We run machining and foundry plants and keep our robots going with our own fitters. We need a floor-mounted six-axis industrial robot to load machines with heavy castings and forgings, three shifts a day.

1. **Payload:** 60 kg including the gripper. The load's centre of gravity lies up to 250 mm in front of the tool face and 100 mm off its centre line.
2. **Reach:** 1,955 mm from the vertical turning axis to the wrist centre.
3. **Motion:** at least 150° each way about the base, and a full turn of the forearm about its own length. Each axis, moving by itself, must reach 100°/s on the three main axes and 200°/s at the wrist.
4. **Tool face:** ISO 9409-1-80-6-M8, to suit our grippers.
5. **Floor:** our steel plates measure 1,050 × 750 mm. They have three M20 threads: two lie 244 mm ahead of the turning axis and 282 mm to each side, and one lies 358 mm behind it on the centre line.
6. **Mass:** no more than 1,040 kg without gripper, to suit our lifting gear.
7. **Surroundings:** dust, swarf and splashes; IP54.
8. **Control:** our separate cabinet supplies 400 V drives and a permanent 24 V.
9. **Safety:** every axis must hold its position when power fails. During a stop, one person must be able to free any single axis so that a trapped colleague can be released.
10. **Repair:** any motor must come off without taking an arm down. A cable set must change complete with its plugs, with no cutting or crimping on site.
11. **Supply:** 600 robots a year at a middle price. We will pay for a longer life, but not for refinement that our work does not use. The maker casts and machines iron. It has no machine for grinding or lapping gear teeth, so such work must be bought in.

The designer's answer:

**What 60 kg at full stretch asks**

1. **Wrist loads.** The tool face lies 140 mm from the tilt axis, so the load's centre is 390 mm ahead and 100 mm off line, or 403 mm away. That asks 60 × 9.81 × 0.403 = 237 N m of axes 4 and 5, and 59 N m of axis 6. Axis 6 is driven through the tilt axis, so with the load's centre off to the side drive 5 bears both: 60 × 9.81 × (0.39 + 0.10) = 288 N m. In the same way drive 4 bears up to about 292 N m.

2. **Link lengths.** The shoulder stands 200 mm ahead of the turning axis. The lower arm is 890 mm long. The forearm is 880 mm long and offset 150 mm, so elbow to wrist is 893 mm. At its limit the elbow stays 20.3° short of straight: (890 + 893) × cos 10.2° + 200 = 1,955 mm.

**Keeping weight off the elbow**

3. **The forearm is driven from the shoulder.** A motor and gear at the elbow would be simpler. But the motor (12 kg) and last gear wheel (about 34 kg) alone would add 46 × 9.81 × 0.89 = 402 N m to axis 2. Instead, a crank at the shoulder turns the forearm through a tie rod, as a parallelogram of 890 × 300 mm. The rod carries 4,200 / 0.3 = 14 kN at peak torque with the crank square to it, and 33 kN at +65°. The crank's far end is a cast counterweight opposite the forearm.

4. **The wrist motors sit behind the elbow.** Three motors of about 9 kg each at the wrist would load axis 3 with 27 × 9.81 × 0.88 = 233 N m. Behind the elbow they help to balance the forearm. The price is two long concentric shafts inside the forearm tube.

**Carrying the lower arm**

5. **Springs rather than iron.** With the arm level, the payload and an upper arm estimated at 180 kg put 240 × 9.81 × 0.89 = 2,095 N m on axis 2. The lower arm and tie rod bring this to about 2,550 N m, against 1,680 N m rated. A counterweight giving 1,880 N m at 0.5 m would weigh 383 kg, which the mass limit rules out.

6. **The balancer.** Two nested springs push on a pin 123 mm from axis 2, inside the arm's foot. With the arm level they give (520 − 331) × 50 + (475 − 331) × 43 = 15.6 kN at a lever of 121 mm, or 1,880 N m. The worst remainder comes near 57° of lean: 2,130 − 900 = about 1,230 N m.

**Three main axes from one set of gears**

7. **Spur trains.** Bought precision reducers would be smaller and have less play, but a worn one is exchanged whole. Three spur stages let a fitter replace one wheel or bearing, and all three main axes share the same wheels. The ratio is 94/17 × 85/17 × 96/17 = 156. The last wheel, of module 3 and 56 mm face, takes 4,200 / 0.144 = 29 kN at its teeth. It is therefore of case-hardened 16MnCr5.

8. **Bearings and joints.** Each output wheel runs in taper roller bearings of 160 and 140 mm bore. On axis 1 their load centres are 182 mm apart. An overturning moment estimated at 4 kN m puts about 22 kN on each. Eight M16 screws of class 12.9 join each wheel to its arm or the base: 8 × 130 kN × 0.15 × 0.054 m = 8.4 kN m by friction, twice the peak.

9. **What each drive has to spare.**

| Axis | Load | Drive, rated / peak |
|---|---|---|
| 1 | inertia only, estimated 800 kg m² at full reach: full speed in about 0.5 s | 1,680 / 4,200 N m |
| 2 | about 1,230 N m | 1,680 / 4,200 N m |
| 3 | payload 60 × 9.81 × 1.29 = 759 N m, plus what the counterweight leaves of the forearm | 1,680 / 4,200 N m |
| 4 | about 292 N m | 300 / 600 N m |
| 5 | 288 N m | 330 / 560 N m |
| 6 | 59 N m | 100 / 220 N m |

The main motors give 12 N m (12 × 156 × 0.9 = 1,685 N m). Axis 5 has a 12:1 gearhead, which gives 3.6 × 102 × 0.9 = 330 N m and, at 225°/s, about 3,830 rpm at the motor. The 10:1 gearhead of axis 6 would give it 275 N m, 13 N m less than the load takes. The controller holds the wrist's peaks, and all of axis 6, to what the gears bear. Four 6 mm dowels carry axis 5's peak at 105 MPa in shear.

**Cables through a turning base**

10. **Flat spirals.** A cable straight up through axis 1 would twist by 165° each way. Here both cable sets rise in a tube that turns with the robot. Under it each lies in a flat spiral of 2.2 turns and 2.1 m, which axis 1 only draws in or lets out. The wrist set goes on through the hollow lower arm. Glands and grommets are split, so a set goes in with its plugs on.

11. **Brakes and stops.** Every motor has a brake that 24 V releases. Six buttons on the base, each in a well 18 mm wide, free one brake each from the permanent supply. Polyurethane dampers end axes 2, 3 and 5, a drag ring and pin end axis 4, and a steel pin ends axis 1.

**Making 600 a year**

- **Sand casting:** base, arms, forearm tube and wrist in ductile iron; gearbox housing, its covers and the crank in cast iron; motor caps and wrist covers in aluminium A356. At this volume patterns pay and large dies do not. The shapes need draft and openings that hold the cores.
- **Drop forging:** output wheels, 1,800 a year, with their side hollows forged in.
- **Gears:** turned, hobbed or milled, case hardened and ground. The flank grinding, and the lapping of the mitre pairs, are bought in.
- **Turning:** shafts, pins and sleeves, with journals ground afterwards.
- **Laser cutting:** plates, shims and gaskets.
- **Moulding:** the cable reel, whose slot opens toward its foot so that the mould needs no slide.
- **Bought:** motors, wrist gearheads, bearings, seals, dampers, connectors, rod end.

**Assembly**

1. Build the three gear trains into the housing and close its covers.
2. Lower the unit onto the base. Bolt it from above through the ring that preloads axis 1.
3. Fit the main motors from outside.
4. Join crank and lower arm, lower them between the gearbox cheeks, slide in the shim and bolt both to their wheels.
5. Build the upper arm and wrist on the bench, hang it at the elbow and fit the tie rod.
6. Fit the balancer with the lower arm upright and its rod end screwed in, so that the piston rests on the end wall.
7. Lay the cables from above and below, on a stand open underneath. Close the bottom plate, fill with oil and set the axes to zero with gauge pins and marks.

**Check against the brief**

- **Payload:** to be tested. On the estimated masses, rated torque covers axes 1, 2, 5 and 6. Axis 3 has 1,680 − 759 = 921 N m left for the forearm, whose balance has to be worked out with the lighter counterweight. With the load's centre off to the side, axis 5 needs 288 N m for the load. The hand's own weight, about 7 kg centred some 60 mm ahead of the tilt axis, adds 7 × 9.81 × 0.06 = 4 N m. That makes 292 N m, against 330 N m rated. On axis 4 the hand adds about as much, which makes 292 + 4 = 296 N m, against 300 N m rated. That 1% rests on estimates, so axis 4 isn't shown to hold until the hand is weighed and the friction known. The motor's heating over a shift must be measured. Each 10 kg that the upper arm weighs over 180 kg takes 73 N m of the 450 N m that axis 2 has in hand. As the whole robot is over its mass, the upper arm must be weighed first.
- **Reach:** met, 1,955 mm.
- **Turning range:** met, ±165° at the base and ±200° at the forearm.
- **Speed:** met, 120 to 150°/s on the main axes and 225 to 330°/s at the wrist, each axis by itself. The fastest motor turns at about 3,900 rpm of its 4,500.
- **Tool face:** met. The six M8 threads, the 50 mm centring bore, the pin hole and the outside of 100 mm follow the standard. On a flange 125 mm across, a gripper that centres on the outside would not fit.
- **Floor bolts:** met, with holes 244 mm ahead and 282 mm to each side, and 358 mm behind. The base covers about 925 × 640 mm.
- **Mass:** missed. The estimate is about 1,158 kg, 11% over. The castings are where to save: 118 kg, and a reserve for castings that come out heavy, must come off the crank's counterweight and the walls of the base and gearbox housing. How much each can give has to be worked out, as it costs axis 3 torque and the housing stiffness.
- **IP54:** to be tested. Joints have gaskets, O-rings or sealant.
- **Control:** voltages met, 400 V motors, with brakes and boards on 24 V. The cabinet must also switch a second 24 V feed of 3.5 A for the brakes and read the resolvers over RS-485. The buyer has yet to confirm both.
- **Holding and release:** six brakes and six buttons are provided; holding torque is to be tested. Brake 2 must hold 1,230 / 156 = 7.9 N m; its rating isn't in the model yet. A freed axis 2 or 3 can sink onto the trapped person: how one person holds it up has to be worked out.
- **Motor change:** met, all six come off from outside. The arm must be propped, and the gear rooms of axes 2 and 3 and of the upper arm drained before their motors come off.
- **Cable change:** missed for want of a stand. The sets come with plugs for the motors and boards, and with contacts already crimped on for the base connector. But the robot must be lifted off the floor to reach the spirals. Nobody may reach under it while it hangs, so we must supply a stand, open underneath, to bolt it onto first. Its height, its strength and how it is held to the floor, so that 1,158 kg cannot tip it, have to be worked out.
- **Life:** not shown. That of gears, bearings, springs and cables must be calculated for three shifts a day.
- **Price:** not costed; this must be done before release.

Weak spots that stay open:

- Tooth play of 0.05 mm a mesh gives about 1.6 arcmin, or 0.9 mm at full reach from axis 1 alone. It depends on the bought-in grinding. The buyer must say whether his machines allow it.
- The axis 1 stop has no buffer. Its pin bends in a crash at speed and is then replaced. Whether it can absorb ½ × 800 × 2.62² = 2.7 kJ has to be worked out; if not, it needs a buffer.
- At −165° the lower cable spiral may bend too tightly over the edge of the reel's slot. It needs an endurance test.

The model below still has all its iron, and the stand is not drawn. It cannot be released before both are put right.

design.py (build123d, millimetres) builds the pieces and their assembly, and ends with product, the parts list, where each made piece names the folder of its shop programs. Its other words: bodies: what moves as one, the first standing still; joins: how the copies of a body hold; joints: a tree, each at 0 in the pose drawn; loops: pins that close a linkage; couples: gears, screws, belts and cables; followers: pushed along until they touch; springs: their two ends; order: each copy with the way it comes from, and how far; show: about six seconds of the product at work; stands: false if it is held, hung or bolted down; mounted: what a wall, door or bench holds; pushed: stays until it is moved on; yearly: how many are made in a year; spec: the ratings, loads, sizes and flows of such a product; drives: what moves each axis; tools: tool points with their payload; harnesses: wires and cables with their ends, holds and runs, cut to length. Part 1 of 5:

FILE: design.py
"""Six-axis industrial robot with a parallel link: 60 kg payload, 1955 mm reach."""
import math
from collections import defaultdict, namedtuple
from contextlib import contextmanager
from functools import cache

from build123d import *


X, Y, Z = Vector(1, 0, 0), Vector(0, 1, 0), Vector(0, 0, 1)

# ---- Axes and links
SHOULDER_X, SHOULDER_Z = 200, 680
LOWER_ARM, CRANK, OFFSET, FOREARM, HAND = 890, 300, 150, 880, 140
LEAN = 56.7  # axis 2, forward of upright
BEND = 90 - LEAN
LEAN_RANGE, OVERRUN = (-70, 95), 1.5  # the dampers are met so far past the range
OUTPUT_Y, OUTPUT_Z = 196, 244  # output faces of axes 2, 3 and of axis 1

# ---- Shop standards
DRAFT, LEAD_IN = 1, 0.5
RING_FIT, PRESS_FIT, SLIP_FIT, PILOT_FIT = 0.01, 0.03, 0.03, 0.1  # on the shaft's diameter; a press fit that is only turned has twice as much
BACKLASH = 0.05  # a mesh, half off each gear: it allows 0.07 less between centres, where run-out takes 0.02 and gears 15 K over their housing 0.03
TRACK_UNDER, SEAL_CONE = 0.2, 20  # a seal's track lies so much under the bore of a bearing that passes over it; the slope of its lead-in, DIN 3760
GAUGE_D, MARK_D = 6, 3  # a gauge pin crosses each of axes 1 to 4 at its zero; on axes 5 and 6 two marks line up
PITCH = {3: 0.5, 4: 0.7, 5: 0.8, 6: 1, 8: 1.25, 10: 1.5, 12: 1.75, 16: 2, 24: 3}
CAP_SCREW = {3: (5.5, 2.5, 3.4, 6.5), 5: (8.5, 4, 5.5, 9.5), 6: (10, 5, 6.6, 11), 8: (13, 6, 9, 15),
             10: (16, 8, 11, 18), 12: (18, 10, 13.5, 20), 16: (24, 14, 17.5, 26)}  # ISO 4762, class 12.9: head, key, hole, counterbore
Key = namedtuple("Key", "width height length sunk")  # DIN 6885 A
KEY_5, KEY_6, KEY_8, KEY_10 = Key(5, 5, 14, 3), Key(6, 6, 25, 3.5), Key(8, 7, 16, 4), Key(10, 8, 25, 5)
SHORT_KEY_6, LONG_KEY_8 = KEY_6._replace(length=16), KEY_8._replace(length=22)
OIL_PLUG_D, OIL_PLUG_LONG, FINE = 16, 10, 1.5  # DIN 906 M16 x 1.5

# ---- Bearings and seals: bore, outside, width
Ring = namedtuple("Ring", "bore outside width name")
MAIN_BEARING = Ring(160, 220, 32, "taper roller bearing T4DB160")
HUB_BEARING = Ring(140, 190, 32, "taper roller bearing 32928")
SLOW_BEARING = Ring(30, 72, 19, "cylindrical roller bearing NJ306 C3")
FAST_BEARING = Ring(20, 47, 14, "cylindrical roller bearing NJ204 C3")
CRANK_BEARING = Ring(100, 150, 24, "groove ball bearing 6020-2RS C4")
ELBOW_BEARING = Ring(40, 68, 19, "taper roller bearing 32008")
ROD_BEARING = Ring(30, 62, 20, "spherical roller bearing 22206 C3")
NOSE_BEARING = Ring(110, 150, 25, "taper roller bearing 32922")
TAIL_BEARING = Ring(80, 110, 20, "taper roller bearing 32916")
WHEEL_BEARING = Ring(45, 75, 10, "groove ball bearing 16009")
PLATE_BEARING = Ring(30, 47, 9, "groove ball bearing 61906-2RS")
MITRE_BEARING = Ring(45, 85, 30.2, "double-row angular ball bearing 3209 C4")
CROSS_BEARING = Ring(30, 55, 19, "double-row angular ball bearing 3006 C4")
IDLER_BEARING = Ring(45, 75, 23, "double-row angular ball bearing 3009")
PILOT_BEARING = Ring(30, 37, 16, "needle bearing HK3016")
PINION_BEARING = Ring(20, 26, 16, "needle bearing HK2016")
COVER_BEARING = Ring(20, 37, 9, "groove ball bearing 61904")
TILT_BEARING = Ring(110, 140, 16, "angular ball bearing 71822")
FLANGE_BEARING = Ring(45, 75, 16, "angular ball bearing 7009")
MAIN_SEAL = Ring(160, 190, 12, "radial shaft seal FKM")
BASE_SEAL = Ring(190, 220, 15, "radial shaft seal FKM")
ELBOW_SEAL = Ring(50, 68, 8, "radial shaft seal NBR")
NOSE_SEAL = Ring(130, 160, 12, "radial shaft seal FKM")
TAIL_SEAL = Ring(85, 100, 9, "radial shaft seal FKM")
HUB_SEAL = Ring(40, 52, 7, "radial shaft seal FKM")
SEAL_TRACK = Ring(32, 40, 20, "hardened inner ring IR 32 x 40 x 20, ground without lead")
SEALING_DISC = Ring(0, 22, 2, "sealing disc DIN 470, 22")  # it spreads as it is driven flat
TILT_SEAL = Ring(110, 130, 8, "radial shaft seal FKM")
FLANGE_SEAL = Ring(55, 75, 8, "radial shaft seal FKM")
ROD_SEAL = Ring(45, 52, 4, "lip seal G, NBR")
V_RING = Ring(152, 165, 8, "V-ring seal VL-150 as fitted, NBR")
CROSS_CLIP = Ring(49, 58, 2, "circlip DIN 472 for bore 55")
FLANGE_CLIP = Ring(67, 78, 2.5, "circlip DIN 472 for bore 75")
CLAMP_RING = Ring(55, 66, 2, "circlip DIN 471 for shaft 58")
SHAFT_CLIP = Ring(19, 25, 1.2, "circlip DIN 471 for shaft 20")
DRAG_CLIP = Ring(87.6, 94.4, 2.5, "snap ring SW 90")
ROLL_CLIP = Ring(63.5, 68.1, 1.5, "snap ring SW 65")
THRUST_BEARING = Ring(20.1, 35, 4, "needle thrust bearing AXK 2035 between two washers AS 2035")
SHAFT_BUSH = Ring(20, 23, 15, "steel-backed PTFE-lined bush ISO 3547")
END_WASHER = Ring(8.4, 23, 4, "hardened washer DIN 6340 for M8")
EARTH_WASHER = Ring(6.4, 11, 0.7, "serrated lock washer DIN 6798 A")
SEAL_WASHER = Ring(10.7, 16, 1.5, "bonded sealing washer for M10")
TRAY_WASHER = Ring(6.4, 18, 1.6, "large washer ISO 7093 for M6")
SHIM = 1  # nominal: a shim is picked or ground on assembly to give a pair of bearings its preload, or a mitre gear its mesh
HUB_SHIM = Ring(140.2, 169.8, SHIM, "shim ring DIN 988 140 x 170")
ELBOW_SHIM = Ring(40.1, 49.9, SHIM, "shim ring DIN 988 40 x 50")
FLANGE_SHIM = Ring(32.1, 44.9, SHIM, "shim ring DIN 988 32 x 45")
MITRE_SHIM = Ring(45.1, 54.9, SHIM, "shim ring DIN 988 45 x 55")
CROSS_SHIM = Ring(30.1, 41.9, SHIM, "shim ring DIN 988 30 x 42")
SHAFT_SHIM = Ring(20.1, 25.9, SHIM, "shim ring 20 x 26")
PIN_SPACER = Ring(25.1, 34.9, 2, "support washer DIN 988 S 25 x 35")
MAIN_ABUTMENT, HUB_ABUTMENT, ELBOW_ABUTMENT = 204, 178, 60  # bores of the shoulders behind the cups, which clear the cages

# ---- Gear train of axes 1 to 3; heights are from the output face
Gear = namedtuple("Gear", "module teeth z0 z1")
OUTPUT_TEETH, SLOW_PINION = Gear(3, 96, 58, 114), Gear(3, 17, 56, 116)  # at 4200 N m: root 545, flank 1445 MPa
SLOW_TEETH, FAST_PINION = Gear(2, 85, 118, 146), Gear(2, 17, 117, 147)  # root 490, flank 1385 MPa
FAST_TEETH, MOTOR_TEETH = Gear(1.5, 94, 96, 114), Gear(1.5, 17, 94, 115)
H_WALL, H_SEAL, H_FLOOR, H_JOINT, H_HUB, H_COVER, H_MOTOR, H_CAP = 2, 5, 54, 150, 158, 176, 194, 208
H_END = H_HUB + HUB_BEARING.width
H_CROSS_PIN = H_MOTOR - 24
H_SHOULDER, H_PRELOAD, H_DECK, DECK_BOSS_R, DECK_BOLT_R, DECK_CAP_WALL = 64, H_END + 9, 212, 120, 106, 4  # axis 1 only
MOTOR_DISTANCE, FAST_ANGLE = 292, 147
TURN_TRAIN_ANGLE, ARM_TRAIN_ANGLE = 138.3, 227  # where the motors lie, seen from their axes
SLOW_SEAT, FAST_SEAT, SLEEVE_D, SLEEVE_DEEP = 38, 24, 70, 15
SHRINK_FIT, SLEEVE_THREAD = 0.08, 64  # the slow wheel's fit alone holds 1400 N m, of 745 at the peak
OUTPUT_BOLT_R, OUTPUT_BOLTS, CAP_BORE, CAP_BOLT_R, CAP_THICK = 54, 8, 146, 84, 9
OUTPUT_WEB = [(96, 0), (98, 16, 4), (126, 16, 4), (128, 0)]  # radius, depth

# ---- Main motors
MOTOR_FLATS, MOTOR_LONG, MOTOR_FLANGE, MOTOR_SHAFT = 146, 148, 14, 28
MOTOR_PILOT, PILOT_HIGH, MOTOR_BOLT_R = 130, 3.5, 82.5  # IEC 60072 FF165
MOTOR_SHIFT = 0.2  # each way on its seat, to set the pinion's backlash
O_RING_CORD, O_RING_GAP = 2, 1.5
MOTOR_CAP_HIGH, MOTOR_CAP_HALF, MOTOR_CAP_TAIL, SHELL = 42, 78, 125, 5
ARM_CAP_NOSE, TURN_CAP_NOSE = 76, 96
MOTOR_CAP_SCREWS = [(-20, 62), (-20, -62), (44, 44), (44, -44)]
MOTOR_CAP_BOLTS, THIN_GASKET = [(110, 60), (110, -60)], 1
MOTOR_EARTH, WRIST_MOTOR_EARTH = (-44, -44), (32, -32)
GLAND_X, GLAND_SIDE, GLAND_Z = 100, 26, 20

# ---- Base
DRUM_R, BASE_BOTTOM, BASE_TOP, BASE_FRONT, BASE_HALF, FOOT_TOP = 318, 15, 184, 532, 243, 65
BASE_WALL, BASE_ROOF, BASE_RIB, BASE_RIB_Z = 15, 18, 14, 110
NECK_FOOT_R, NECK_R, NECK_HEAD_R, NECK_Z = 165, 118, 143, 220
FRONT_FOOT = [(4, 200), (279, 200), (279, 299), (258, 320), (4, 320)]
REAR_FOOT = [(-390, -85, 8), (-290, -85), (-290, 85), (-390, 85, 8)]
REAR_RIB = [(-362, 45, 6), (-300, 45), (-300, 83), (-362, 83, 6)]
REAR_BOSS = [(-334, -30), (-323, -85), (-290, -126), (-226, -126), (-226, 126), (-290, 126), (-323, 85), (-334, 30)]
STOP_BLOCK_X, STOP_BLOCK_SIZE = 354, (64, 132)
STOP_BLOCK_TOP, STOP_PIN_X, STOP_PIN_FLATS = 198, -355, 41
FLOOR_HOLES = [(244, 282), (244, -282), (-358, 0)]  # for M20
PANEL_AT, PANEL_SLOPE, PANEL_SIZE, PANEL_WINDOW = (461, 0, 129), 42, (470, 164), (400, 108)
GASKET_THICK, PLATE_THICK, FRAME_THICK = 2, 3, 13
PANEL_SCREWS = [(x, y) for x in (-210, -70, 70, 210) for y in (-64, 64)]
BOTTOM_SCREWS = [(x, s * y) for x, y in ((-292, 78), (-214, 214), (-78, 292), (103, 284), (270, 227), (430, 227), (515, 90)) for s in (1, -1)]
POWER_X, POWER_CUTOUT, POWER_SCREWS, SIGNAL_X, PLATE_EARTH = -168, (36, 80), [(-168, -46), (-168, 46)], 184, (-112, -45)
BRAKE_BOARD_X, BRAKE_BOARD, MEASURE_BOARD_X, MEASURE_BOARD = -58, (150, 70), 96, (136, 92)
BOARD_THICK, BOARD_EDGE, STANDOFF, BUTTON_PITCH, BUTTON_Y, BUTTON_HOLE = 1.6, 5, 10, 22, 22, 10
CELL_AT, CELL_PEGS = (-9, 27), [(-2.75, -6), (-49.25, 6)]  # the holder of the backup cell
GUARD_SIZE, GUARD_Y, WELL_D, WELL_DRAIN = (144, 52), 32, 18, 8  # the buttons lie 7 below the guard's face

# ---- Gearbox housing; the cheeks are measured from axis 2
BOX_BOTTOM, BOX_JOINT, DECK, BOX_REAR, BOX_FRONT = 255, 282, 435, -320, 195
BOX_PLAN = [(166, 155), (152, 215), (-24, 215), (-80, 262), (-137, 268), (-150, 275), (-291, 275), (BOX_REAR, 240),
            (BOX_REAR, -40), (-66, -172), (152, -172), (166, -155)]
BOX_STEP, BOX_STEP_Y = [(-234, DECK + 2), (-300, DECK + 2), (-300, 314)], 270  # the slanted step under the motor of axis 1
BOX_WALL, BOX_ROOF, CHEEK_RIM, CHEEK_WALL, ROOT_Y, ROOT_TOP = 16, 15, 19, 14, 150, 462
OIL_LEVEL = 410  # of axis 1: its three upper bearings dip in, and the air under the roof breathes through the filler
BOX_SCREWS = [(179, 0), (170, 90), (170, -90), (140, -155), (68, -157), (-62, -157), (-140, -117), (-220, -75),
              (-304, -30), (-304, 70), (-304, 160), (-283, 258), (-170, 259), (-100, 249), (0, 199), (135, 198)]
BOX_DOWELS = [(104, -159), (-228, 262)]
HUB_R, HUB_CAP_R, CHEEK_REAR = 192, 96, -322
CHEEK = [(-165, 102), (CHEEK_REAR, -151), (CHEEK_REAR, -277), (-279, -322), (-140, -322), (106, -163)]
CHEEK_LUG = [(-164, 90), (-40, 90), (-10, 195), (-160, 195), (-182, 173)]
CHEEK_SCREW_R, CHEEK_SCREW_ANGLES = 180, range(-50, 151, 40)
CHEEK_SCREWS = [(-230, -31), (-306, -155), (-304, -272), (-85, -269), (15, -204)]
CHEEK_DOWELS = [(-269, -93), (65, -172)]
MOTOR_PAD, MARK_AT, MARK_SIZE = 172, (-48, 134), (28, 22)
LEVEL_PINS = [(MARK_AT[0] + x, MARK_AT[1]) for x in (-7, 7)]  # they carry the calibrating level
SHELF_Z, SHELF = 353, [(BOX_REAR, -30), (-313, -115), (-122, -115), (-122, -30)]
LID_AT, LID_Y, LID_SIZE, LID_HIGH, LID_WINDOW = (-215, 402), -118, (180, 70), 23, (84, 28)
LID_SCREWS = [(x, z) for x in (-68, 42) for z in (-22, 22)]

# ---- Lower arm: x along it, z toward its back
ARM_HALF, ARM_HEAD_HALF, ARM_WALL, ARM_HUB_R, ARM_HEAD_R = 135, 121, 12, 100, 50
ARM_FOOT_Y, ELBOW_Y = -137, 123
ARM_SIDE = [(-112, 112, 110), (-112, -60, 90), (-50, -199, 50), (590, -157, 120), (880, -49), (880, 38), (150, 38, 40), (70, 112, 70)]
ARM_ROOM = [(-150, 150), (-150, -175), (-20, -182), (587, -143, 100), (845, -47), (845, 24), (412, 24, 15), (322, -72, 8), (303, -60, 8),
            (403, 42), (403, 150)]
ARM_MOUTH, ARM_MOUTH_HALF = [(712, -20), (840, -45), (870, -80), (960, -80), (960, 70), (712, 70)], 83
SCOOP = [(150, 50), (309, -66, 35), (412, 50)]
ARM_STEP = (646, 693)  # where the two slanted edges of the step cross the arm's axis
BACK_PAD, FRONT_PAD = ((567, 43), 0), ((694, -127), 203)  # middle and turn of the dampers' seats
PAD_SIZE, PAD_HALF, DAMPER_SIZE, DAMPER_HOLES = (51, 57), 140, (38, 30, 23), 25
FINGER_LONG, FINGER_HALF, STOP_Y, BUFFER_AT, BUFFER_SIZE, BUFFER_HOLES = 182, 26, 168, 140, (70, 48, 36), 20  # stop of axis 2
STOP_SEAT, STOP_SEAT_Y = [(88, 62), (179, 62), (150, 115), (115, 150), (40, 104)], 142  # on the cheek, as the arm meets it
ELBOW_GAUGE = (-22, -54)  # in the upper arm's ear

# ---- Parallel arm and tie rod
CRANK_Y, CRANK_NECK_Y, WEIGHT_Y, PIN_PAD_Y = -146, -182, -345, -144
CRANK_SIDE = [(-112, -112, 110), (112, -112, 110), (112, 70, 80), (15, 160, 40), (23, 237), (51, 272), (58, 314), (72, 356), (90, 400),
              (10, 440), (-48, 342), (-97, 258), (-112, 194)]
CRANK_PAD = [(-108, -108, 106), (108, -108, 106), (108, 68, 76), (11, 158), (14, 192), (-104, 224)]
WEIGHT = [(-134, 490), (107, 333), (122, 341), (222, 610), (215, 633), (86, 661, 500), (-42, 661), (-63, 639), (-134, 518)]
WEIGHT_BEVEL = 35
WEIGHT_SLOT, WEIGHT_SLOTS_Y = [(-110, 430), (75, 330), (175, 595, 20), (-30, 620, 20), (-90, 510)], (-206, -275)  # cored from below
RAMP = [(-40, 349), (44, 307), (76, 364), (0, 416)]
ROD_Y, ROD_THICK, EYE_R, EYE_WIDE, PIN_SEAT, PIN_DEEP = -123, 30, 56, 36, 44, 30
ARM_SHIM = 2  # nominal: ground to the gap that is left between the arms and the wheel of axis 3
ROD_SIDE = [(0, -10), (196, 14), (261, 22, 60), (364, -12, 60), (618, -10, 60), (687, 4, 60), (785, 3, 15), (808, -67), (869, -65), (890, -50),
            (890, 51), (643, 66, 60), (575, 52, 60), (387, 49, 60), (278, 87, 60), (0, 55)]

# ---- Balancer: measured from its trunnions
PIVOT, BALANCER_Y, PUSH_PIN = (-475, 540), 30, (25, -120)
BARREL_D, BARREL_BORE, BARREL_END, HEAD_THREAD, WALL_THREAD = 155, 143, 432, 152, 148
HEAD_BACK, HEAD_FLOOR, HEAD_FRONT, HEAD_HALF = -78, -55, 30, 96
HEAD_SECTION = [(0, -99), (40, -96), (66, -77), (93, -28), (93, 28), (78, 80), (80, 80), (79, 96), (0, 98)]
PISTON_TO_PIN, PISTON_THICK, PUSH_ROD_D, PUSH_ROD_BORE, ROD_END_LONG = 424, 20, 50, 35, 94
Spring = namedtuple("Spring", "wire outer coils free")
OUTER_SPRING, INNER_SPRING = Spring(18, 138, 12, 520), Spring(14, 96, 16, 475)  # wound to opposite hands
SPRING_WIRE = "chrome-silicon steel 54SiCr6, hardened and tempered to 1600 MPa"
LUG_SIDE = [(-514, 554), (-514, 512), (-496, 410), (-439, 367), (-376, 396), (-376, 473), (-453, 572), (-496, 572)]
LUG_IN, LUG_OUT, BRACKET_REAR, BRACKET_BAR, BRACKET_TOP, BRACKET_FACE = 98, 126, -488, -387, 438, -323
BRACKET_GUSSET = [(-357, BRACKET_TOP), (BRACKET_FACE, BRACKET_TOP), (BRACKET_FACE, 387)]
BRACKET_SCREWS = [(BALANCER_Y + y, z) for y in (-62, 62) for z in (377, 413)]

# ---- Upper arm: x from the elbow toward the wrist, z toward the forearm's axis
GEAR_R, NOSE_R, FACETS = 134, 92, 16
REAR_END, MOTOR_REAR, GEAR_REAR, GEAR_FRONT, NOSE_REAR, NOSE_END = -457, -394, -155, -70, -28, 253
EAR_IN, EAR_OUT, EAR_TOP, EAR_RIB, ELBOW_CAP_D = 126, 180, 58, 30, 100
EAR_SIDE = [(-72, OFFSET), (-72, -65, 64), (28, -65, 64), (226, OFFSET)]
EAR_POCKET = [(20, 50), (120, 50), (120, 80, 6), (66, 118), (20, 118)]  # y, z
LEVER_SIDE = [(14, -53), (14, 38), (-338, 38, 34), (-338, -33, 30), (-218, -68), (-148, -89), (-21, -66)]
HATCH_AT, HATCH_SIZE, HATCH_Y = (14, OFFSET), (84, 100), 120
HATCH_SCREWS = [(x, z) for x in (-32, 32) for z in (-40, 40)]
PLATE_D, PLATE_FRONT, PLATE_SCREW_R, PLATE_SCREW_ANGLES, PLATE_DOWEL = 248, -140, 113, (8, 57, 105, 148, 192, 268, 325), 170
WRIST_MOTOR_ANGLE = {4: 243, 5: 88, 6: -15}
WRIST_MOTOR_FLATS, WRIST_MOTOR_CORNER, GEARHEAD_PILOT, GEARHEAD_SHAFT = 94, 15, 60, 20
MOTOR_FRONT, GEARHEAD_NOSE, GEARHEAD_FLANGE, LUG_R = GEAR_REAR - 2, 12, 11, 8
LUG_SCREWS, FLANGE_TURN = [(55, 6), (55, 24), (-55, -6), (-55, -24)], {4: 0, 5: 0, 6: 90}  # beside the motor, for a driver from behind
GEAR_ROOM_R, FILLER_X, FILLER_FACET, DRAIN_FACET = 102, -110, 2, 7  # facets count from the top
GEARHEAD_RATIO = {4: 32, 5: 12, 6: 10}
# The wheels shrink toward the motors, so that each pinion passes clear of those behind its own.
ARM_TEETH = {4: Gear(2, 63, -98, -68), 5: Gear(2, 58, -118, -100), 6: Gear(2, 53, -138, -120)}  # axis 4 at 600 N m: root 500, flank 1365 MPa
ARM_PINION, ARM_PINION_LONG, ARM_PINION_HUB, PINION_SEAT, TOOTH_LEAD = Gear(2, 20, 0, 18), 38, 33, -64, 1.5
REAR_COVER = [(-134, -72, 10), (-15, -136, 20), (133, -136, 97), (133, 50, 12), (120, 76, 12), (92, 84, 30), (48, 130, 100),
              (-72, 124, 14), (-92, 92, 10), (-134, 84, 10)]
REAR_GLAND = (-106, 40)
TUBE_REAR, TUBE_THREAD, TAIL_SEAT, NOSE_SEAT, ROLL_SEAT = -87, -54, -36, 212, 75
ROLL_SPLINE, ROLL_CLIP_AT, TAIL_SEAL_AT = Gear(1, 63, TUBE_REAR, -73), TUBE_REAR + 1.5, -9  # 25 MPa on half the flanks at 600 N m
TUBE_BORE = [(46, TUBE_REAR), (46, 26), (72, 56), (80, 250), (110, 290), (100, 590), (66, 620)]  # diameter, x
COLLAR_REAR, COLLAR_FRONT = 584, 627
COLLAR = [(-108, 0), (-104, -62), (-64, -106), (56, -106), (80, -72), (84, 0), (80, 72), (56, 106), (-64, 106), (-104, 62)]
WRIST_SCREWS, WRIST_DOWEL = [(z, y) for z in (-63, 63) for y in (-53, 53)], (-66, 0)
OUTER_SEAT, INNER_SEAT = 32, 17
LARGE_SPLINE, SMALL_SPLINE, RUN_OUT = (1, 30), (0.8, 22), 11  # involute, fitted on the flanks: module, teeth
DRAG_SEAT, DRAG_REAR, DRAG_THICK, DRAG_R, DOG_R, DOG_HALF, DRAG_TRAVEL = 90, 8, 15, 61, 69, 10, 38  # stop of axis 4
DRIVER_D, DRIVER_LONG, DRIVER_R = 12, 30, 53  # the hardened pin that takes the drag ring along stands in the tube's whole wall

# ---- Wrist: measured from its centre
FORK_REAR, FORK_HALF, FORK_DEEP, SLOT_HALF, TILT_HALF, TILT_R, TILT_NOSE_R, TILT_NOSE = COLLAR_FRONT - FOREARM, 74, 85, 48, 46, 62, 45, 110
GEAR_HEAD = [(-35, -114), (35, -114), (60, -99), (106, -56), (106, 56), (60, 99), (35, 114), (-35, 114)]
SUPPORT_R, DOME_FACETS, TILT_RANGE = 100, 20, 120
SUPPORT_TAIL = [(-84, 0), (-78, 12), (-64, 21), (-50, 27), (28, 29), (63, 22), (77, 12), (84, 0)]  # z, height
TILT_TEETH, TILT_PINION = Gear(2, 91, 76, 92), Gear(2, 31, 76, 93)
TURN_TEETH, TURN_PINION = Gear(2, 83, 77, 92), Gear(2, 31, 76, 93)
Mitre = namedtuple("Mitre", "module teeth face shoulder hub end bore tip", defaults=[math.inf])  # lengths from the cone's apex
LARGE_MITRE, SMALL_MITRE = Mitre(4, 18, 14, 43.8, 45, 74, OUTER_SEAT), Mitre(2.75, 18, 11, 31, 30, 50, INNER_SEAT, 52)
SLOT_EDGE, WRIST_BUFFER_AT, WRIST_BUFFER = TILT_NOSE_R + 9, 92, (20, 8)  # stops of axis 5
MITRE_RECESS, MITRE_ROOT, TILT_BORE, TILT_BOLT_R, FRONT_SEAT = 47, 1.35, 82, 47, 82
MITRE_EASE = 0.015  # more off each flank of a mitre gear, which then has its backlash all through the mesh
TILT_SCREW_ANGLES, COVER_DOWELS = (30, 60, 90, 120, 150), [(94, 0), (-100, 66)]
FLANGE_D, FLANGE_BOLT_R, FLANGE_PILOT = 100, 40, 50  # ISO 9409-1-80-6-M8

# ---- Cable ways
TRUNK_D, BRANCH_D, CLIP_WALL, CLIP_REACH = 22, 13, 2, 10
BASE_CLIP_ANGLE, BASE_CLIP_Z, EARTH_AT, EARTH_Z = 54, {-1: 57, 1: 87}, (320, -140), 120  # heights by the side that a trunk leaves its spiral on
DECK_WAY, GROMMET_HOLE, DECK_CLIP, CROSSING_CLIP = 12.5, 51, (-90, 126), (-131, -60)
CABLE_TUBE_D, CABLE_TUBE_BORE, CABLE_TUBE_SEAT, CABLE_TUBE_FOOT, DECK_HUB = 56, 50, 54, 150, 13
REEL_R, REEL_WALL, REEL_FOOT, REEL_HUB_R, REEL_SCREW_Z, REEL_SLOT = 70, 4, 19, 33, 157, 92
REEL_SHOULDER, REEL_TOP = 116, 172
TIE_ANGLE, TIE_R, TIE_Z, SPIRAL_R, SPIRAL_LONG = 128, {-1: 81.5, 1: 79.5}, {-1: 33, 1: 76}, 257, 2100
TRAY_R, TRAY_HIGH, TRAY_FRONT, TRAY_WALL, TRAY_STUD_R, TRAY_TURN = 272, 35, 256, 2.5, 30, -42
CABLE_SHELF_R, CABLE_SHELF_THICK, POST_ANGLES, POST_SIZE = 287, 2, range(-162, 180, 36), (34, 18)
ARM_CLIPS, ARM_CABLE_Y, LINER_SEAT = [(262, -145), (738, -78)], -50, 225.5


# ======== Places and outlines
def housed(bearing):
    """The bore that holds a bearing's outer ring, ISO 286 N7."""
    return bearing.outside - (2 if bearing.outside <= 100 else 4) * RING_FIT


def journal(bearing):
    """The seat of a heavily loaded inner ring, ISO 286 n6. The others have RING_FIT, k5."""
    return bearing.bore + next(fit for most, fit in ((30, 0.02), (80, 0.03), (120, 0.04), (180, 0.05)) if bearing.bore <= most)


def seal_lead(d, under, start):
    """The cone that leads a seal's lip onto its track."""
    return d - under, d, start + round(under / 2 / math.tan(math.radians(SEAL_CONE)) - 0.5)


def polar(r, angle, about=(0, 0)):
    return about[0] + r * math.cos(math.radians(angle)), about[1] + r * math.sin(math.radians(angle))


def circle_of(r, count, start=0, about=(0, 0)):
    return [polar(r, start + 360 * k / count, about) for k in range(count)]


def heading(a, b):
    return math.degrees(math.atan2(b[1] - a[1], b[0] - a[0]))


def moved(spots, by):
    return [(a + by[0], b + by[1], *rest) for a, b, *rest in spots]


def at_x(x, spots=((0, 0),)):
    return [Vector(x, y, z) for y, z in spots]


def at_y(y, spots=((0, 0),)):
    return [Vector(x, y, z) for x, z in spots]


def at_z(z, spots=((0, 0),)):
    return [Vector(x, y, z) for x, y in spots]


def outline(corners):
    """A polygon; a third number rounds that corner."""
    if sum(a[0] * b[1] - a[1] * b[0] for a, b in zip(corners, [*corners[1:], corners[0]])) < 0:
        corners = corners[::-1]
    with BuildSketch() as sketch:
        Polygon(*[c[:2] for c in corners], align=None)
        for a, b, radius in (c for c in corners if len(c) > 2):
            fillet(sketch.vertices().sort_by_distance((a, b, 0))[0], radius)
    return sketch.sketch


def discs(r, spots=((0, 0),)):
    with BuildSketch() as sketch:
        with Locations(*spots):
            Circle(r)
    return sketch.sketch


def oblong(size, at=(0, 0), radius=6):
    with BuildSketch() as sketch:
        with Locations(at):
            RectangleRounded(*size, radius)
    return sketch.sketch


def clipped_square(flats, corner):
    with BuildSketch() as sketch:
        Rectangle(flats, flats)
        chamfer(sketch.vertices(), corner)
    return sketch.sketch


def inset(shape, by, plus=(), less=()):
    with BuildSketch() as sketch:
        add(shape)
        if by:
            offset(amount=-by, kind=Kind.INTERSECTION)
        for more in plus:
            add(more)
        for boss in less:
            add(boss, mode=Mode.SUBTRACT)
    return sketch.sketch


def lost(depth):
    """What the draft takes off a side over that depth."""
    return depth * math.tan(math.radians(DRAFT))


# ======== Features: each works on the part that is being built
def prism(plane, sketch, start, end, draft, mode):
    """Extrudes the sketch from start to end along the plane's normal; it narrows toward the end."""
    plane = plane.offset(start)
    if end < start:
        plane, sketch = Plane(plane.origin, plane.x_dir, -plane.z_dir), sketch.mirror(Plane.XZ)
    extrude([plane * face for face in sketch.faces()], abs(end - start), taper=draft, mode=mode)


def along_x(sketch, x0, x1, draft=0, mode=Mode.ADD):
    prism(Plane.YZ, sketch, x0, x1, draft, mode)


def along_y(sketch, y0, y1, draft=DRAFT, mode=Mode.ADD):
    prism(Plane.XZ, sketch, -y0, -y1, draft, mode)


def along_z(sketch, z0, z1, draft=DRAFT, mode=Mode.ADD):
    prism(Plane.XY, sketch, z0, z1, draft, mode)


CUT = Mode.SUBTRACT
Cut = namedtuple("Cut", "kind points way d depth pitch", defaults=[0, 0, 0])  # way: out of the metal


def faced(points, way):
    return [Cut("face", points, way)]


def drilled(points, way, d, depth):
    return [Cut("drill", points, way, d, depth)]


def tapped(points, way, d, depth, pitch=None):
    return [Cut("tap", points, way, d, depth, pitch or PITCH[d])]


def reamed(points, way, d, depth, drilled_past=1):
    return [Cut("ream", points, way, d, depth, drilled_past)]


def sunk(points, way, d, depth):
    return [Cut("counterbore", points, way, d, depth)]


def grooved(points, way, clip, bore):
    return [Cut("groove", points, way, clip.outside, clip.width, bore)]


def troughed(points, way, d, hub, depth):
    """A ring-shaped pocket round a hub."""
    return [Cut("trough", points, way, d, depth, hub)]


def seats(points, way, *bores):
    """A stepped bore: each step is a diameter and its depth from the mouth."""
    tops = [0, *(depth for _, depth in bores)]
    return [Cut("relief" if top and depth - top < 9 else "seat", [p - way * top for p in points], way, d, depth - top)
            for (d, depth), top in zip(bores, tops)]


def gauged(point, way, depth):
    return reamed([Vector(point)], way, GAUGE_D, depth, 0)


def marked(point, way):
    return drilled([Vector(point)], way, MARK_D, 0.5)


def screwed(points, way, size, grip, above=0):
    """Clearance holes under heads that bear at the points, counterbored through what stands above."""
    _, _, hole, counterbore = CAP_SCREW[size]
    return drilled(points, way, hole, grip) + (sunk([p + way * above for p in points], way, counterbore, above) if above else [])


def pilot_drill(cut):
    """Diameter and depth of the drill that goes first, and the length of its point; a hole reamed to its floor is drilled flat."""
    d, depth = {"tap": (round(cut.d - cut.pitch + 0.01, 1), cut.depth + 2 * cut.pitch),
                "ream": (cut.d - 0.15, cut.depth + cut.pitch), "counterbore": (cut.d, cut.depth)}.get(cut.kind, (cut.d, cut.depth + 0.5))
    return d, depth, d / 2 * math.tan(math.radians(20)) * (depth > cut.depth)


@cache
def bore_shape(cut):
    r, (d, deep, point) = cut.d / 2, pilot_drill(cut)
    mouth = [(r + LEAD_IN, 0), (r, -LEAD_IN)] if cut.kind in ("seat", "ream") else [(r, 0)]
    tip = [(d / 2, -deep), (0, -deep - point)]
    floor = {"drill": tip, "tap": [(r, -cut.depth), (d / 2, -cut.depth), *tip], "ream": [(r, -cut.depth), (d / 2, -cut.depth), *tip]}
    hub = cut.pitch / 2 * (cut.kind == "trough")
    with BuildPart() as bore:
        revolve(Plane.XZ * outline([(hub, 0), *mouth, *dict.fromkeys(floor.get(cut.kind, [(r, -cut.depth), (hub, -cut.depth)]))]), Axis.Z)
    return bore.part


def holes(cuts):
    bores = [Plane(p, z_dir=c.way).location * bore_shape(c._replace(points=None, way=None)) for c in cuts if c.kind != "face" for p in c.points]
    if bores:
        add(bores, mode=CUT)


def machined(casting, cuts):
    with BuildPart() as piece:
        add(casting)
        holes(cuts)
    return piece.part


Round = namedtuple("Round", "start outside inside", defaults=[()])  # steps: (diameter, up to z), or (diameter, diameter, z) for a cone


def contour(start, steps, sign=1):
    """Radius and z of each corner, with a lead-in on every edge that faces an end; sign is -1 for a bore."""
    corners, sizes = [], [(sign * s[0] / 2, sign * s[-2] / 2) for s in steps]
    for k, (step, (r0, r1)) in enumerate(zip(steps, sizes)):
        before = r0 - max((max(s) for s in sizes[:k]), default=-math.inf)
        after = r1 - max((max(s) for s in sizes[k + 1:]), default=-math.inf)
        plain, end = r0 == r1 != 0, step[-1]
        corners += [(r0 - LEAD_IN, start), (r0, start + LEAD_IN)] if plain and before > 1.5 * LEAD_IN else [(r0, start)]
        corners += [(r1, end - LEAD_IN), (r1 - LEAD_IN, end)] if plain and after > 1.5 * LEAD_IN else [(r1, end)]
        start = end
    return [(abs(r), z) for r, z in dict.fromkeys(corners)]


def half_section(shape):
    inside = contour(shape.start, shape.inside or [(0, shape.outside[-1][-1])], -1)
    return Plane.XZ * outline(contour(shape.start, shape.outside) + inside[::-1])


def tip_d(gear):
    return gear.module * (gear.teeth + 2)


def centres(a, b):
    return a.module * (a.teeth + b.teeth) / 2


def gap_angle(module, count, r):
    """Half the angle of a 20 degree involute tooth gap at radius r, in radians."""
    pressure = math.radians(20)
    roll = math.acos(min(module * count / 2 * math.cos(pressure) / r, 1))
    return (math.pi / 2 + BACKLASH / 2 / module) / count + math.tan(roll) - roll - math.tan(pressure) + pressure


def tooth_ring(gear, bore):
    """The teeth as a hob leaves them: involute flanks that run into the path of the hob's corner. A gap lies on x."""
    m, pitch_r, step = gear.module, gear.module * gear.teeth / 2, 360 / gear.teeth
    root = pitch_r - 1.25 * m
    flank = [(root, math.degrees(0.27 * m / pitch_r))]
    for rise in (0.15, 0.4, 0.75, 1.1, 1.5, 1.9, 2.25):
        r = root + rise * m
        run = math.sqrt(r * r - (root + 0.1 * m) ** 2)
        corner = 0.37 * m / pitch_r + math.atan(run / (root + 0.1 * m)) - run / pitch_r
        involute = gap_angle(m, gear.teeth, r) if r > pitch_r * math.cos(math.radians(20)) else 0
        flank.append((r, math.degrees(max(corner, involute))))
    rising, falling = [polar(r, a) for r, a in flank], [polar(r, step - a) for r, a in flank[::-1]]
    with BuildLine() as tooth:
        Spline(*rising)
        ThreePointArc(rising[-1], polar(tip_d(gear) / 2, step / 2), falling[0])
        Spline(*falling)
        Line(falling[-1], polar(root, step + flank[0][1]))
    rim = Wire([edge.rotate(Axis.Z, k * step) for k in range(gear.teeth) for edge in tooth.edges()])
    return Face(rim, [Wire.make_circle(bore / 2)])


def teeth(gear):
    """Turns the blank's rim into teeth."""
    core = tip_d(gear) - 4.6 * gear.module
    revolve(Plane.XZ * outline([(core / 2, gear.z0), (tip_d(gear), gear.z0), (tip_d(gear), gear.z1), (core / 2, gear.z1)]), Axis.Z, mode=CUT)
    extrude(Pos(0, 0, gear.z0) * tooth_ring(gear, core), gear.z1 - gear.z0, dir=Z, clean=False)


def tooth_lead(gear, z, way):
    """Chamfers the teeth at an end that slides into mesh."""
    r = tip_d(gear) / 2
    revolve(Plane.XZ * outline([(r - TOOTH_LEAD, z), (r + 1, z), (r + 1, z - way * (TOOTH_LEAD + 1))]), Axis.Z, mode=CUT)


def neck_d(spline):
    """The neck that the hob runs out into."""
    return round(tip_d(spline) - 4.75 * spline.module, 1)


def spline_bore(spline):
    """The broached outline of a splined hub."""
    m, count = spline
    flank = [(r, math.degrees(gap_angle(m, count, r) - 0.01 / r)) for r in (m * (count / 2 + rise) for rise in (-1, -0.3, 0.4, 1.1))]
    space = flank + [(r, 360 / count - a) for r, a in flank[::-1]]
    return [polar(r, a + 360 * k / count) for k in range(count) for r, a in space]


def splined_wheel(shape, gear, spline):
    with BuildPart() as wheel:
        revolve(half_section(shape), Axis.Z)
        along_z(outline(spline_bore(spline)), shape.start, shape.outside[-1][-1], 0, CUT)
        teeth(gear)
    return wheel.part


def keyway_top(key, bore):
    return bore / 2 + key.height - key.sunk + 0.3


def keyway(key, bore, z0, z1):
    half = key.width / 2
    along_z(outline([(0, -half), (keyway_top(key, bore), -half), (keyway_top(key, bore), half), (0, half)]), z0, z1, 0, CUT)


def keyseats(keys):
    """The tight seat of DIN 6885, P9."""
    for key, d, z in keys:
        with BuildSketch(Plane.YZ.offset(d / 2 - key.sunk)) as slot:
            with Locations((0, z)):
                SlotOverall(key.length, key.width - PRESS_FIT, rotation=90)
        extrude(slot.sketch, key.height, mode=CUT)


def flat(sketch, thickness):
    with BuildPart() as piece:
        extrude(sketch, thickness)
    return piece.part


def turned(shape, cuts=()):
    with BuildPart() as piece:
        revolve(half_section(shape), Axis.Z)
        holes(cuts)
    return piece.part


def keyed_wheel(shape, gear, key):
    with BuildPart() as wheel:
        revolve(half_section(shape), Axis.Z)
        keyway(key, shape.inside[0][0], shape.start, shape.outside[-1][-1])
        teeth(gear)
    return wheel.part


def keyed_shaft(shape, keys, *gears):
    with BuildPart() as shaft:
        revolve(half_section(shape), Axis.Z)
        keyseats(keys)
        for gear in gears:
            teeth(gear)
    return shaft.part


# ======== Gear train of axes 1 to 3
def shaft_centres(angle, hand, about=(0, 0)):
    """Where the slow shaft, the fast shaft and the motor stand round an output wheel."""
    fast = polar(centres(FAST_TEETH, MOTOR_TEETH), FAST_ANGLE, (MOTOR_DISTANCE, 0))
    a, b, c = centres(OUTPUT_TEETH, SLOW_PINION), math.hypot(*fast), centres(SLOW_TEETH, FAST_PINION)
    to_fast = heading((0, 0), fast)
    to_slow = to_fast - math.degrees(math.acos((a * a + b * b - c * c) / (2 * a * b)))
    return polar(a, angle + hand * to_slow, about), polar(b, angle + hand * to_fast, about), polar(MOTOR_DISTANCE, angle, about)


HUB = (SHOULDER_X, SHOULDER_Z)
TURN_SLOW, TURN_FAST, TURN_MOTOR = shaft_centres(TURN_TRAIN_ANGLE, 1)
ARM_SLOW, ARM_FAST, ARM_MOTOR = shaft_centres(ARM_TRAIN_ANGLE, -1, HUB)
OUTPUT_SPOTS, CAP_SPOTS = circle_of(OUTPUT_BOLT_R, OUTPUT_BOLTS), circle_of(CAP_BOLT_R, 4, 45)


def lay_seats(at, h, way, slow, fast):
    """Bearing seats of the two lay shafts in one wall; at(h, spots) gives points at a height of the train."""
    return (seats(at(h, [slow]), way, (housed(SLOW_BEARING), SLOW_BEARING.width), (58, SLOW_BEARING.width + 1.5))
            + seats(at(h, [fast]), way, (housed(FAST_BEARING), FAST_BEARING.width), (38, FAST_BEARING.width + 2)))


def motor_seat(at, way, motor, turn):
    return (faced(at(H_MOTOR, [motor]), way)
            + seats(at(H_MOTOR, [motor]), way, (MOTOR_PILOT + 2 * MOTOR_SHIFT, PILOT_HIGH + O_RING_GAP), (46, H_MOTOR - H_JOINT))
            + tapped(at(H_MOTOR, circle_of(MOTOR_BOLT_R, 4, turn, motor)), way, 10, 19))


MAIN_TRACK, H_TRACK = MAIN_SEAL.bore - TRACK_UNDER, H_FLOOR - MAIN_BEARING.width
OUTPUT_WHEEL = Round(0, [seal_lead(MAIN_TRACK, 7, 0), (MAIN_TRACK, H_TRACK), (journal(MAIN_BEARING), H_FLOOR),
                         (173, OUTPUT_TEETH.z0), (tip_d(OUTPUT_TEETH), OUTPUT_TEETH.z1),
                         (151, H_HUB - SHIM), (journal(HUB_BEARING), H_END)], [(SLEEVE_D, 20), (SLEEVE_D + 2, H_END)])
OUTPUT_HOLES = screwed(at_z(H_END, OUTPUT_SPOTS), Z, 16, H_END)
SLOW_SHAFT = Round(H_FLOOR - SLOW_BEARING.width, [(journal(SLOW_BEARING), H_FLOOR), (40, SLOW_PINION.z0), (tip_d(SLOW_PINION), SLOW_PINION.z1),
                   (43, SLOW_TEETH.z0), (SLOW_SEAT + SHRINK_FIT, H_JOINT), (journal(SLOW_BEARING), H_JOINT + SLOW_BEARING.width)])
SLOW_KEYS = [(KEY_10, SLOW_SEAT, SLOW_TEETH.z0 + 15)]
SLOW_WHEEL = Round(SLOW_TEETH.z0, [(tip_d(SLOW_TEETH), SLOW_TEETH.z1)], [(SLOW_SEAT, SLOW_TEETH.z1)])
FAST_SHAFT = Round(H_FLOOR - FAST_BEARING.width, [(journal(FAST_BEARING), H_FLOOR), (FAST_SEAT + PRESS_FIT, FAST_TEETH.z1), (28, FAST_PINION.z0),
                   (tip_d(FAST_PINION), FAST_PINION.z1), (26, H_JOINT), (journal(FAST_BEARING), H_JOINT + FAST_BEARING.width)])
FAST_KEYS = [(KEY_8, FAST_SEAT, FAST_TEETH.z0 + 8)]
FAST_WHEEL = Round(FAST_TEETH.z0, [(tip_d(FAST_TEETH), FAST_TEETH.z1)], [(FAST_SEAT, FAST_TEETH.z1)])
MOTOR_PINION = Round(MOTOR_TEETH.z0, [(tip_d(MOTOR_TEETH), MOTOR_TEETH.z1), (21, MOTOR_TEETH.z1 + 18), (40, H_MOTOR - 6)],
                     [(0, H_MOTOR - 42), (MOTOR_SHAFT - 2 * RING_FIT, H_MOTOR - 6)])
CROSS_PIN_HOLE = reamed([Vector(20, 0, H_CROSS_PIN)], X, 6, 41)
CENTRING_SLEEVE = Round(-SLEEVE_DEEP, [(SLEEVE_D - SLIP_FIT, 0), (SLEEVE_D + 2 * PRESS_FIT, 20)],
                        [(SLEEVE_THREAD - 3, 0), (SLEEVE_THREAD + 0.5, 4), (SLEEVE_THREAD, 20)])  # threaded for a puller
SEAL_SLEEVE = Round(0, [seal_lead(BASE_SEAL.bore, 7, 0), (BASE_SEAL.bore, H_TRACK)], [(MAIN_TRACK - 2 * PRESS_FIT, H_TRACK)])
PRELOAD_RING = Round(H_END, [(HUB_BEARING.bore - PILOT_FIT, H_END + SHIM), seal_lead(MAIN_SEAL.bore, 4, H_END + SHIM), (MAIN_SEAL.bore, H_DECK)],
                     [(SLEEVE_D + 2, H_PRELOAD), (138, H_DECK)])
PRELOAD_HOLES = screwed(at_z(H_PRELOAD, OUTPUT_SPOTS), Z, 16, H_PRELOAD - H_END)
CAP_GROOVE = CAP_BORE - 1.6 * O_RING_CORD
HUB_CAP = Round(-10, [(CAP_BORE - 0.1, -7), (CAP_GROOVE, -4), (CAP_BORE - 0.1, 0), (2 * HUB_CAP_R, CAP_THICK)], [(136, 1), (0, CAP_THICK)])
HUB_CAP_HOLES = screwed(at_z(3.5, CAP_SPOTS), Z, 5, 3.5, CAP_THICK - 3.5)
DECK_CAP = Round(-DECK_HUB, [(CABLE_TUBE_SEAT + 14, -3), (HUB_BEARING.outside - 2 * PILOT_FIT, 0), (2 * DECK_BOSS_R - 8, CAP_THICK)],
                 [(CABLE_TUBE_SEAT, CAP_THICK - DECK_CAP_WALL), (GROMMET_HOLE, CAP_THICK)])
DECK_CAP_HOLLOW = troughed(at_z(-3), -Z, 170, CABLE_TUBE_SEAT + 18, CAP_THICK - DECK_CAP_WALL + 3)  # room for the heads of the wheel's screws
DECK_SPOTS = circle_of(DECK_BOLT_R, 6, 30)
DECK_CAP_HOLES = screwed(at_z(3.5, DECK_SPOTS), Z, 5, 3.5, CAP_THICK - 3.5)


def web_hollows():
    """The forged hollow in each side of the output wheel."""
    for face, way in ((OUTPUT_TEETH.z0, 1), (OUTPUT_TEETH.z1, -1)):
        (inner, _), (outer, _) = OUTPUT_WEB[0], OUTPUT_WEB[-1]
        corners = [(inner - 1, -5.5), *OUTPUT_WEB[1:-1], (outer + 1, -5.5)]
        revolve(Plane.XZ * outline([(r, face + way * deep, *rest) for r, deep, *rest in corners]), Axis.Z, mode=CUT)


def make_output_wheel():
    with BuildPart() as wheel:
        revolve(half_section(OUTPUT_WHEEL), Axis.Z)
        web_hollows()
        holes(OUTPUT_HOLES)
        teeth(OUTPUT_TEETH)
    return wheel.part


def make_slow_shaft():
    return keyed_shaft(SLOW_SHAFT, SLOW_KEYS, SLOW_PINION)


def make_slow_wheel():
    return keyed_wheel(SLOW_WHEEL, SLOW_TEETH, KEY_10)


def make_fast_shaft():
    return keyed_shaft(FAST_SHAFT, FAST_KEYS, FAST_PINION)


def make_fast_wheel():
    return keyed_wheel(FAST_WHEEL, FAST_TEETH, KEY_8)


def make_motor_pinion():
    """It is shrunk onto the motor's shaft and pinned."""
    with BuildPart() as pinion:
        revolve(half_section(MOTOR_PINION), Axis.Z)
        holes(CROSS_PIN_HOLE)
        teeth(MOTOR_TEETH)
    return pinion.part


def make_centring_sleeve():
    return turned(CENTRING_SLEEVE)


def make_hub_cap():
    return turned(HUB_CAP, HUB_CAP_HOLES)


def make_deck_cap():
    return turned(DECK_CAP, DECK_CAP_HOLLOW + DECK_CAP_HOLES)


def make_seal_sleeve():
    """The lower cone of axis 1 stands on it, and it on the base."""
    return turned(SEAL_SLEEVE)

def make_preload_ring():
    """It holds the upper cone of axis 1 down; the seal that runs on it parts the oil room from the cable way."""
    return turned(PRELOAD_RING, PRELOAD_HOLES)


# ======== Base
PANEL = Plane(PANEL_AT, Y, Z.rotate(Axis.Y, PANEL_SLOPE))
PLATE_TOP = GASKET_THICK + PLATE_THICK
TRUNK_REACH, BRANCH_REACH = TRUNK_D / 2 + CLIP_REACH, BRANCH_D / 2 + CLIP_REACH
POST_R = SPIRAL_R + TRUNK_REACH
POST_FEET = {a: BASE_CLIP_Z[1] if a == BASE_CLIP_ANGLE else BASE_CLIP_Z[-1] + CABLE_SHELF_THICK for a in POST_ANGLES}  # they carry the shelf and fence its spiral
SHELF_SCREWS = [polar(POST_R, side * a) for a in (18, 90, 162) for side in (1, -1)]
TRAY_STUDS = circle_of(TRAY_STUD_R, 2, TRAY_TURN)
BASE_CUTS = (faced(at_z(0), -Z) + drilled(at_z(0, FLOOR_HOLES), -Z, 24, FOOT_TOP) + seats(at_z(0, FLOOR_HOLES[:2]), -Z, (35, 15))
             + tapped(at_z(BASE_BOTTOM, BOTTOM_SCREWS), -Z, 6, 12) + tapped(at_z(EARTH_Z, [EARTH_AT]), -Z, 6, 12)
             + faced(at_z(OUTPUT_Z), Z) + seats(at_z(OUTPUT_Z), Z, (SLEEVE_D, OUTPUT_Z - LINER_SEAT)) + tapped(at_z(OUTPUT_Z, OUTPUT_SPOTS), Z, 16, 45)
             + faced([PANEL.origin], PANEL.z_dir) + tapped([PANEL.from_local_coords(s) for s in PANEL_SCREWS], PANEL.z_dir, 6, 11))
SPIGOT_R, TURN_GAUGE_Z = 100, NECK_Z + 14
BASE_JIG = (gauged((SPIGOT_R, 0, TURN_GAUGE_Z), X, 12) + tapped(at_z(POST_FEET[-BASE_CLIP_ANGLE], SHELF_SCREWS), -Z, 6, 12)
            + tapped([Vector(*polar(POST_R, a), POST_FEET[a]) for a in (BASE_CLIP_ANGLE, -BASE_CLIP_ANGLE)], -Z, 6, 12))
CABLE_LINER = Round(LINER_SEAT - 20, [(CABLE_TUBE_D + 4.5, LINER_SEAT), (SLEEVE_D - 0.2, LINER_SEAT + 3)], [(CABLE_TUBE_D + 0.6, LINER_SEAT + 3)])
CABLE_TUBE = Round(CABLE_TUBE_FOOT, [(CABLE_TUBE_D, OUTPUT_Z + H_DECK - DECK_HUB), (CABLE_TUBE_SEAT + SHRINK_FIT, OUTPUT_Z + H_DECK + 1)],
                   [(CABLE_TUBE_BORE + 3, CABLE_TUBE_BORE, CABLE_TUBE_FOOT + 3), (CABLE_TUBE_BORE, OUTPUT_Z + H_DECK + 1)])
CABLE_TUBE_TAPS = [c for way in (X, -X) for c in tapped([way * CABLE_TUBE_D / 2 + Z * REEL_SCREW_Z], way, 5, 6)]
TRAY_HOLES = screwed(at_z(TRAY_WALL, circle_of(TRAY_STUD_R, 2)), Z, 6, TRAY_WALL)


def base_plan():
    return inset(discs(DRUM_R), 0, plus=[oblong((BASE_FRONT, 2 * BASE_HALF), (BASE_FRONT / 2, 0), 22)])


@cache
def base_room():
    """The hollow under the base, round its ribs and bosses"""
    roof = BASE_TOP - BASE_ROOF
    with BuildPart() as room:
        along_z(inset(base_plan(), BASE_WALL), BASE_BOTTOM, roof, 1.5)
        split(bisect_by=PANEL.offset(-BASE_ROOF), keep=Keep.BOTTOM)
        along_z(discs(12, BOTTOM_SCREWS), BASE_BOTTOM, FOOT_TOP, 0, CUT)
        with BuildSketch(Plane.XY.offset(BASE_RIB_Z)):
            with PolarLocations(DRUM_R * 0.65, 6, 30):
                Rectangle(DRUM_R * 0.8, BASE_RIB)
        extrude(amount=roof, mode=CUT)
        for angle, foot in POST_FEET.items():
            along_z(Rot(0, 0, angle) * oblong(POST_SIZE, (POST_R + 8, 0), 6), foot, roof, 0, CUT)
        along_z(discs(9, [EARTH_AT]), EARTH_Z, roof, 0, CUT)
        revolve(Plane.XZ * outline([(0, roof - 1), (75, roof - 1), (31, roof + 30, 20), (31, OUTPUT_Z), (0, OUTPUT_Z)]), Axis.Z)
        extrude(PANEL * oblong(PANEL_WINDOW), -BASE_ROOF - 4)
    return room.part


def base_casting():
    with BuildPart() as base:
        along_z(base_plan(), BASE_BOTTOM, BASE_TOP, 1.5)
        split(bisect_by=PANEL, keep=Keep.BOTTOM)
        for side in (1, -1):
            along_z(outline([(x, side * y) for x, y in FRONT_FOOT]), BASE_BOTTOM, FOOT_TOP)
            along_z(outline([(x, side * y, *r) for x, y, *r in REAR_RIB]), FOOT_TOP, BASE_TOP, 2)
        along_z(outline(REAR_FOOT), BASE_BOTTOM, FOOT_TOP)
        along_z(discs(33, FLOOR_HOLES[:2]), BASE_BOTTOM, 0, 3)
        along_z(oblong((68, 160), (STOP_PIN_X, 0), 8), BASE_BOTTOM, 0, 3)
        along_z(outline(REAR_BOSS), BASE_BOTTOM, NECK_Z)
        along_y(outline([(-228, BASE_TOP), (-200, BASE_TOP), (-200, NECK_Z), (-249, NECK_Z)]), -BASE_HALF, BASE_HALF, 0, CUT)
        along_z(oblong(STOP_BLOCK_SIZE, (STOP_BLOCK_X, 0), 8), BASE_TOP, STOP_BLOCK_TOP, 1.5)  # the stop pin meets its upright flanks
        for side in (1, -1):
            end = STOP_BLOCK_X + side * STOP_BLOCK_SIZE[0] / 2
            along_y(outline([(end, BASE_TOP + 1), (end, STOP_BLOCK_TOP), (end - 5 * side, STOP_BLOCK_TOP)]), -BASE_HALF, BASE_HALF, 0, CUT)
        revolve(Plane.XZ * outline([(0, BASE_TOP), (NECK_FOOT_R, BASE_TOP), (NECK_R, NECK_Z), (SPIGOT_R, NECK_Z, 3),
                                    (SPIGOT_R - 1, OUTPUT_Z), (0, OUTPUT_Z)]), Axis.Z)
        add(base_room(), mode=CUT)
    return base.part


def make_base():
    return machined(base_casting(), BASE_CUTS + BASE_JIG)


def make_cable_liner():  # the cable tube turns in it
    return turned(CABLE_LINER)


def make_cable_tube():  # it turns with the deck cap, so the trunks rise through axis 1 without twist
    return turned(CABLE_TUBE, CABLE_TUBE_TAPS)


REEL_BORE = CABLE_TUBE_D / 2 + 0.15
REEL_INSIDE = [(REEL_BORE, CABLE_TUBE_FOOT), (REEL_R - REEL_WALL - lost(REEL_SHOULDER - REEL_FOOT), REEL_SHOULDER - 1.5, 20), (REEL_R - REEL_WALL, REEL_FOOT)]
REEL_HOLES = ([c for way in (X, -X) for c in screwed([way * REEL_HUB_R + Z * REEL_SCREW_Z], way, 5, 6)]
              + [c for side, rise in ((-1, 15), (1, -15), (1, 15)) for way in [X.rotate(Axis.Z, side * TIE_ANGLE)]  # for the straps
                 for c in drilled([way * REEL_R + Z * (TIE_Z[side] + rise)], way, 6, 8)])


def reel_slot():
    """It is open toward the foot, so that the mould needs no slide."""
    with BuildPart() as slot:
        along_z(oblong((REEL_R + 10, REEL_SLOT), (-REEL_R / 2 - 5, 0)), REEL_FOOT, REEL_SHOULDER - 12, 3)
    return slot.part


def reel_moulding():
    with BuildPart() as reel:
        revolve(Plane.XZ * outline([(REEL_R, REEL_FOOT), (REEL_R - lost(REEL_SHOULDER - REEL_FOOT), REEL_SHOULDER, 24), (REEL_HUB_R, CABLE_TUBE_FOOT + 0.5, 2),
                                    (REEL_HUB_R - 0.2, REEL_TOP), (REEL_BORE + 0.2, REEL_TOP), *REEL_INSIDE]), Axis.Z)
        add(reel_slot(), mode=CUT)
    return reel.part


def make_cable_reel():
    """A bell under the cable tube. The trunks come out of its slot one above the other, are strapped to the wall and wind on it, one each way."""
    return machined(reel_moulding(), REEL_HOLES)


def make_cable_shelf():  # it parts the two spirals
    screw_holes = discs(3.3, [*SHELF_SCREWS, polar(POST_R, -BASE_CLIP_ANGLE)])
    return flat(inset(discs(CABLE_SHELF_R), 0, less=[discs(REEL_R + 5), screw_holes]), CABLE_SHELF_THICK)


def tray_section(wall=0, more=0):
    """Half of the tray's outside, or with a wall, of the room in it; its rim leans out by 4 degrees."""
    lean = math.tan(math.radians(4))
    return Plane.XZ * outline([(0, wall), (TRAY_R - wall - lean * (TRAY_HIGH - wall), wall, 10 - wall),
                               (TRAY_R - wall + lean * more, TRAY_HIGH + more), (0, TRAY_HIGH + more)])


def make_cable_tray():  # the lower spiral glides on it, greased, and leaves by the gap in its rim
    with BuildPart() as tray:
        revolve(tray_section(), Axis.Z)
        revolve(tray_section(TRAY_WALL), Axis.Z, mode=CUT)
        split(bisect_by=Plane.YZ.offset(TRAY_FRONT), keep=Keep.BOTTOM)
        holes(TRAY_HOLES)
    return tray.part


def make_bottom_plate():
    with BuildPart() as plate:
        extrude(inset(base_plan(), 5, less=[discs(3.3, BOTTOM_SCREWS), discs(3, TRAY_STUDS)]), 2)
    return plate.part


def make_bottom_gasket():
    window = inset(base_plan(), 26)
    return flat(inset(base_plan(), 5, less=[window, discs(3.3, BOTTOM_SCREWS)]), GASKET_THICK)


def board_holes(size, x=0):
    return [(x + a * (size[0] / 2 - BOARD_EDGE), b * (size[1] / 2 - BOARD_EDGE)) for a in (-1, 0, 1) for b in (-1, 1)]


BUTTONS = [(BUTTON_PITCH * (k - 2.5), BUTTON_Y) for k in range(6)]
STANDOFF_SPOTS = board_holes(BRAKE_BOARD, BRAKE_BOARD_X) + board_holes(MEASURE_BOARD, MEASURE_BOARD_X)
PANEL_FRAME_CUTS = faced(at_z(0), -Z) + screwed(at_z(6, PANEL_SCREWS), Z, 6, 6, FRAME_THICK - 6)


def make_panel_gasket():
    with BuildPart() as gasket:
        extrude(inset(oblong(PANEL_SIZE, radius=14), 0, less=[oblong(PANEL_WINDOW), discs(3.3, PANEL_SCREWS)]), GASKET_THICK)
    return gasket.part


def make_connector_plate():
    with BuildPart() as plate:
        with BuildSketch():
            RectangleRounded(*PANEL_SIZE, 14)
            with Locations((POWER_X, 0)):
                RectangleRounded(*POWER_CUTOUT, 2, mode=CUT)
            for spots, d in ((PANEL_SCREWS, 6.6), (POWER_SCREWS, 3.4), (STANDOFF_SPOTS, 4.2), ([(SIGNAL_X, 0)], 16.2),
                             ([PLATE_EARTH], 6), (moved(BUTTONS, (BRAKE_BOARD_X, 0)), BUTTON_HOLE)):
                with Locations(*spots):
                    Circle(d / 2, mode=CUT)
        extrude(amount=PLATE_THICK)
    return plate.part
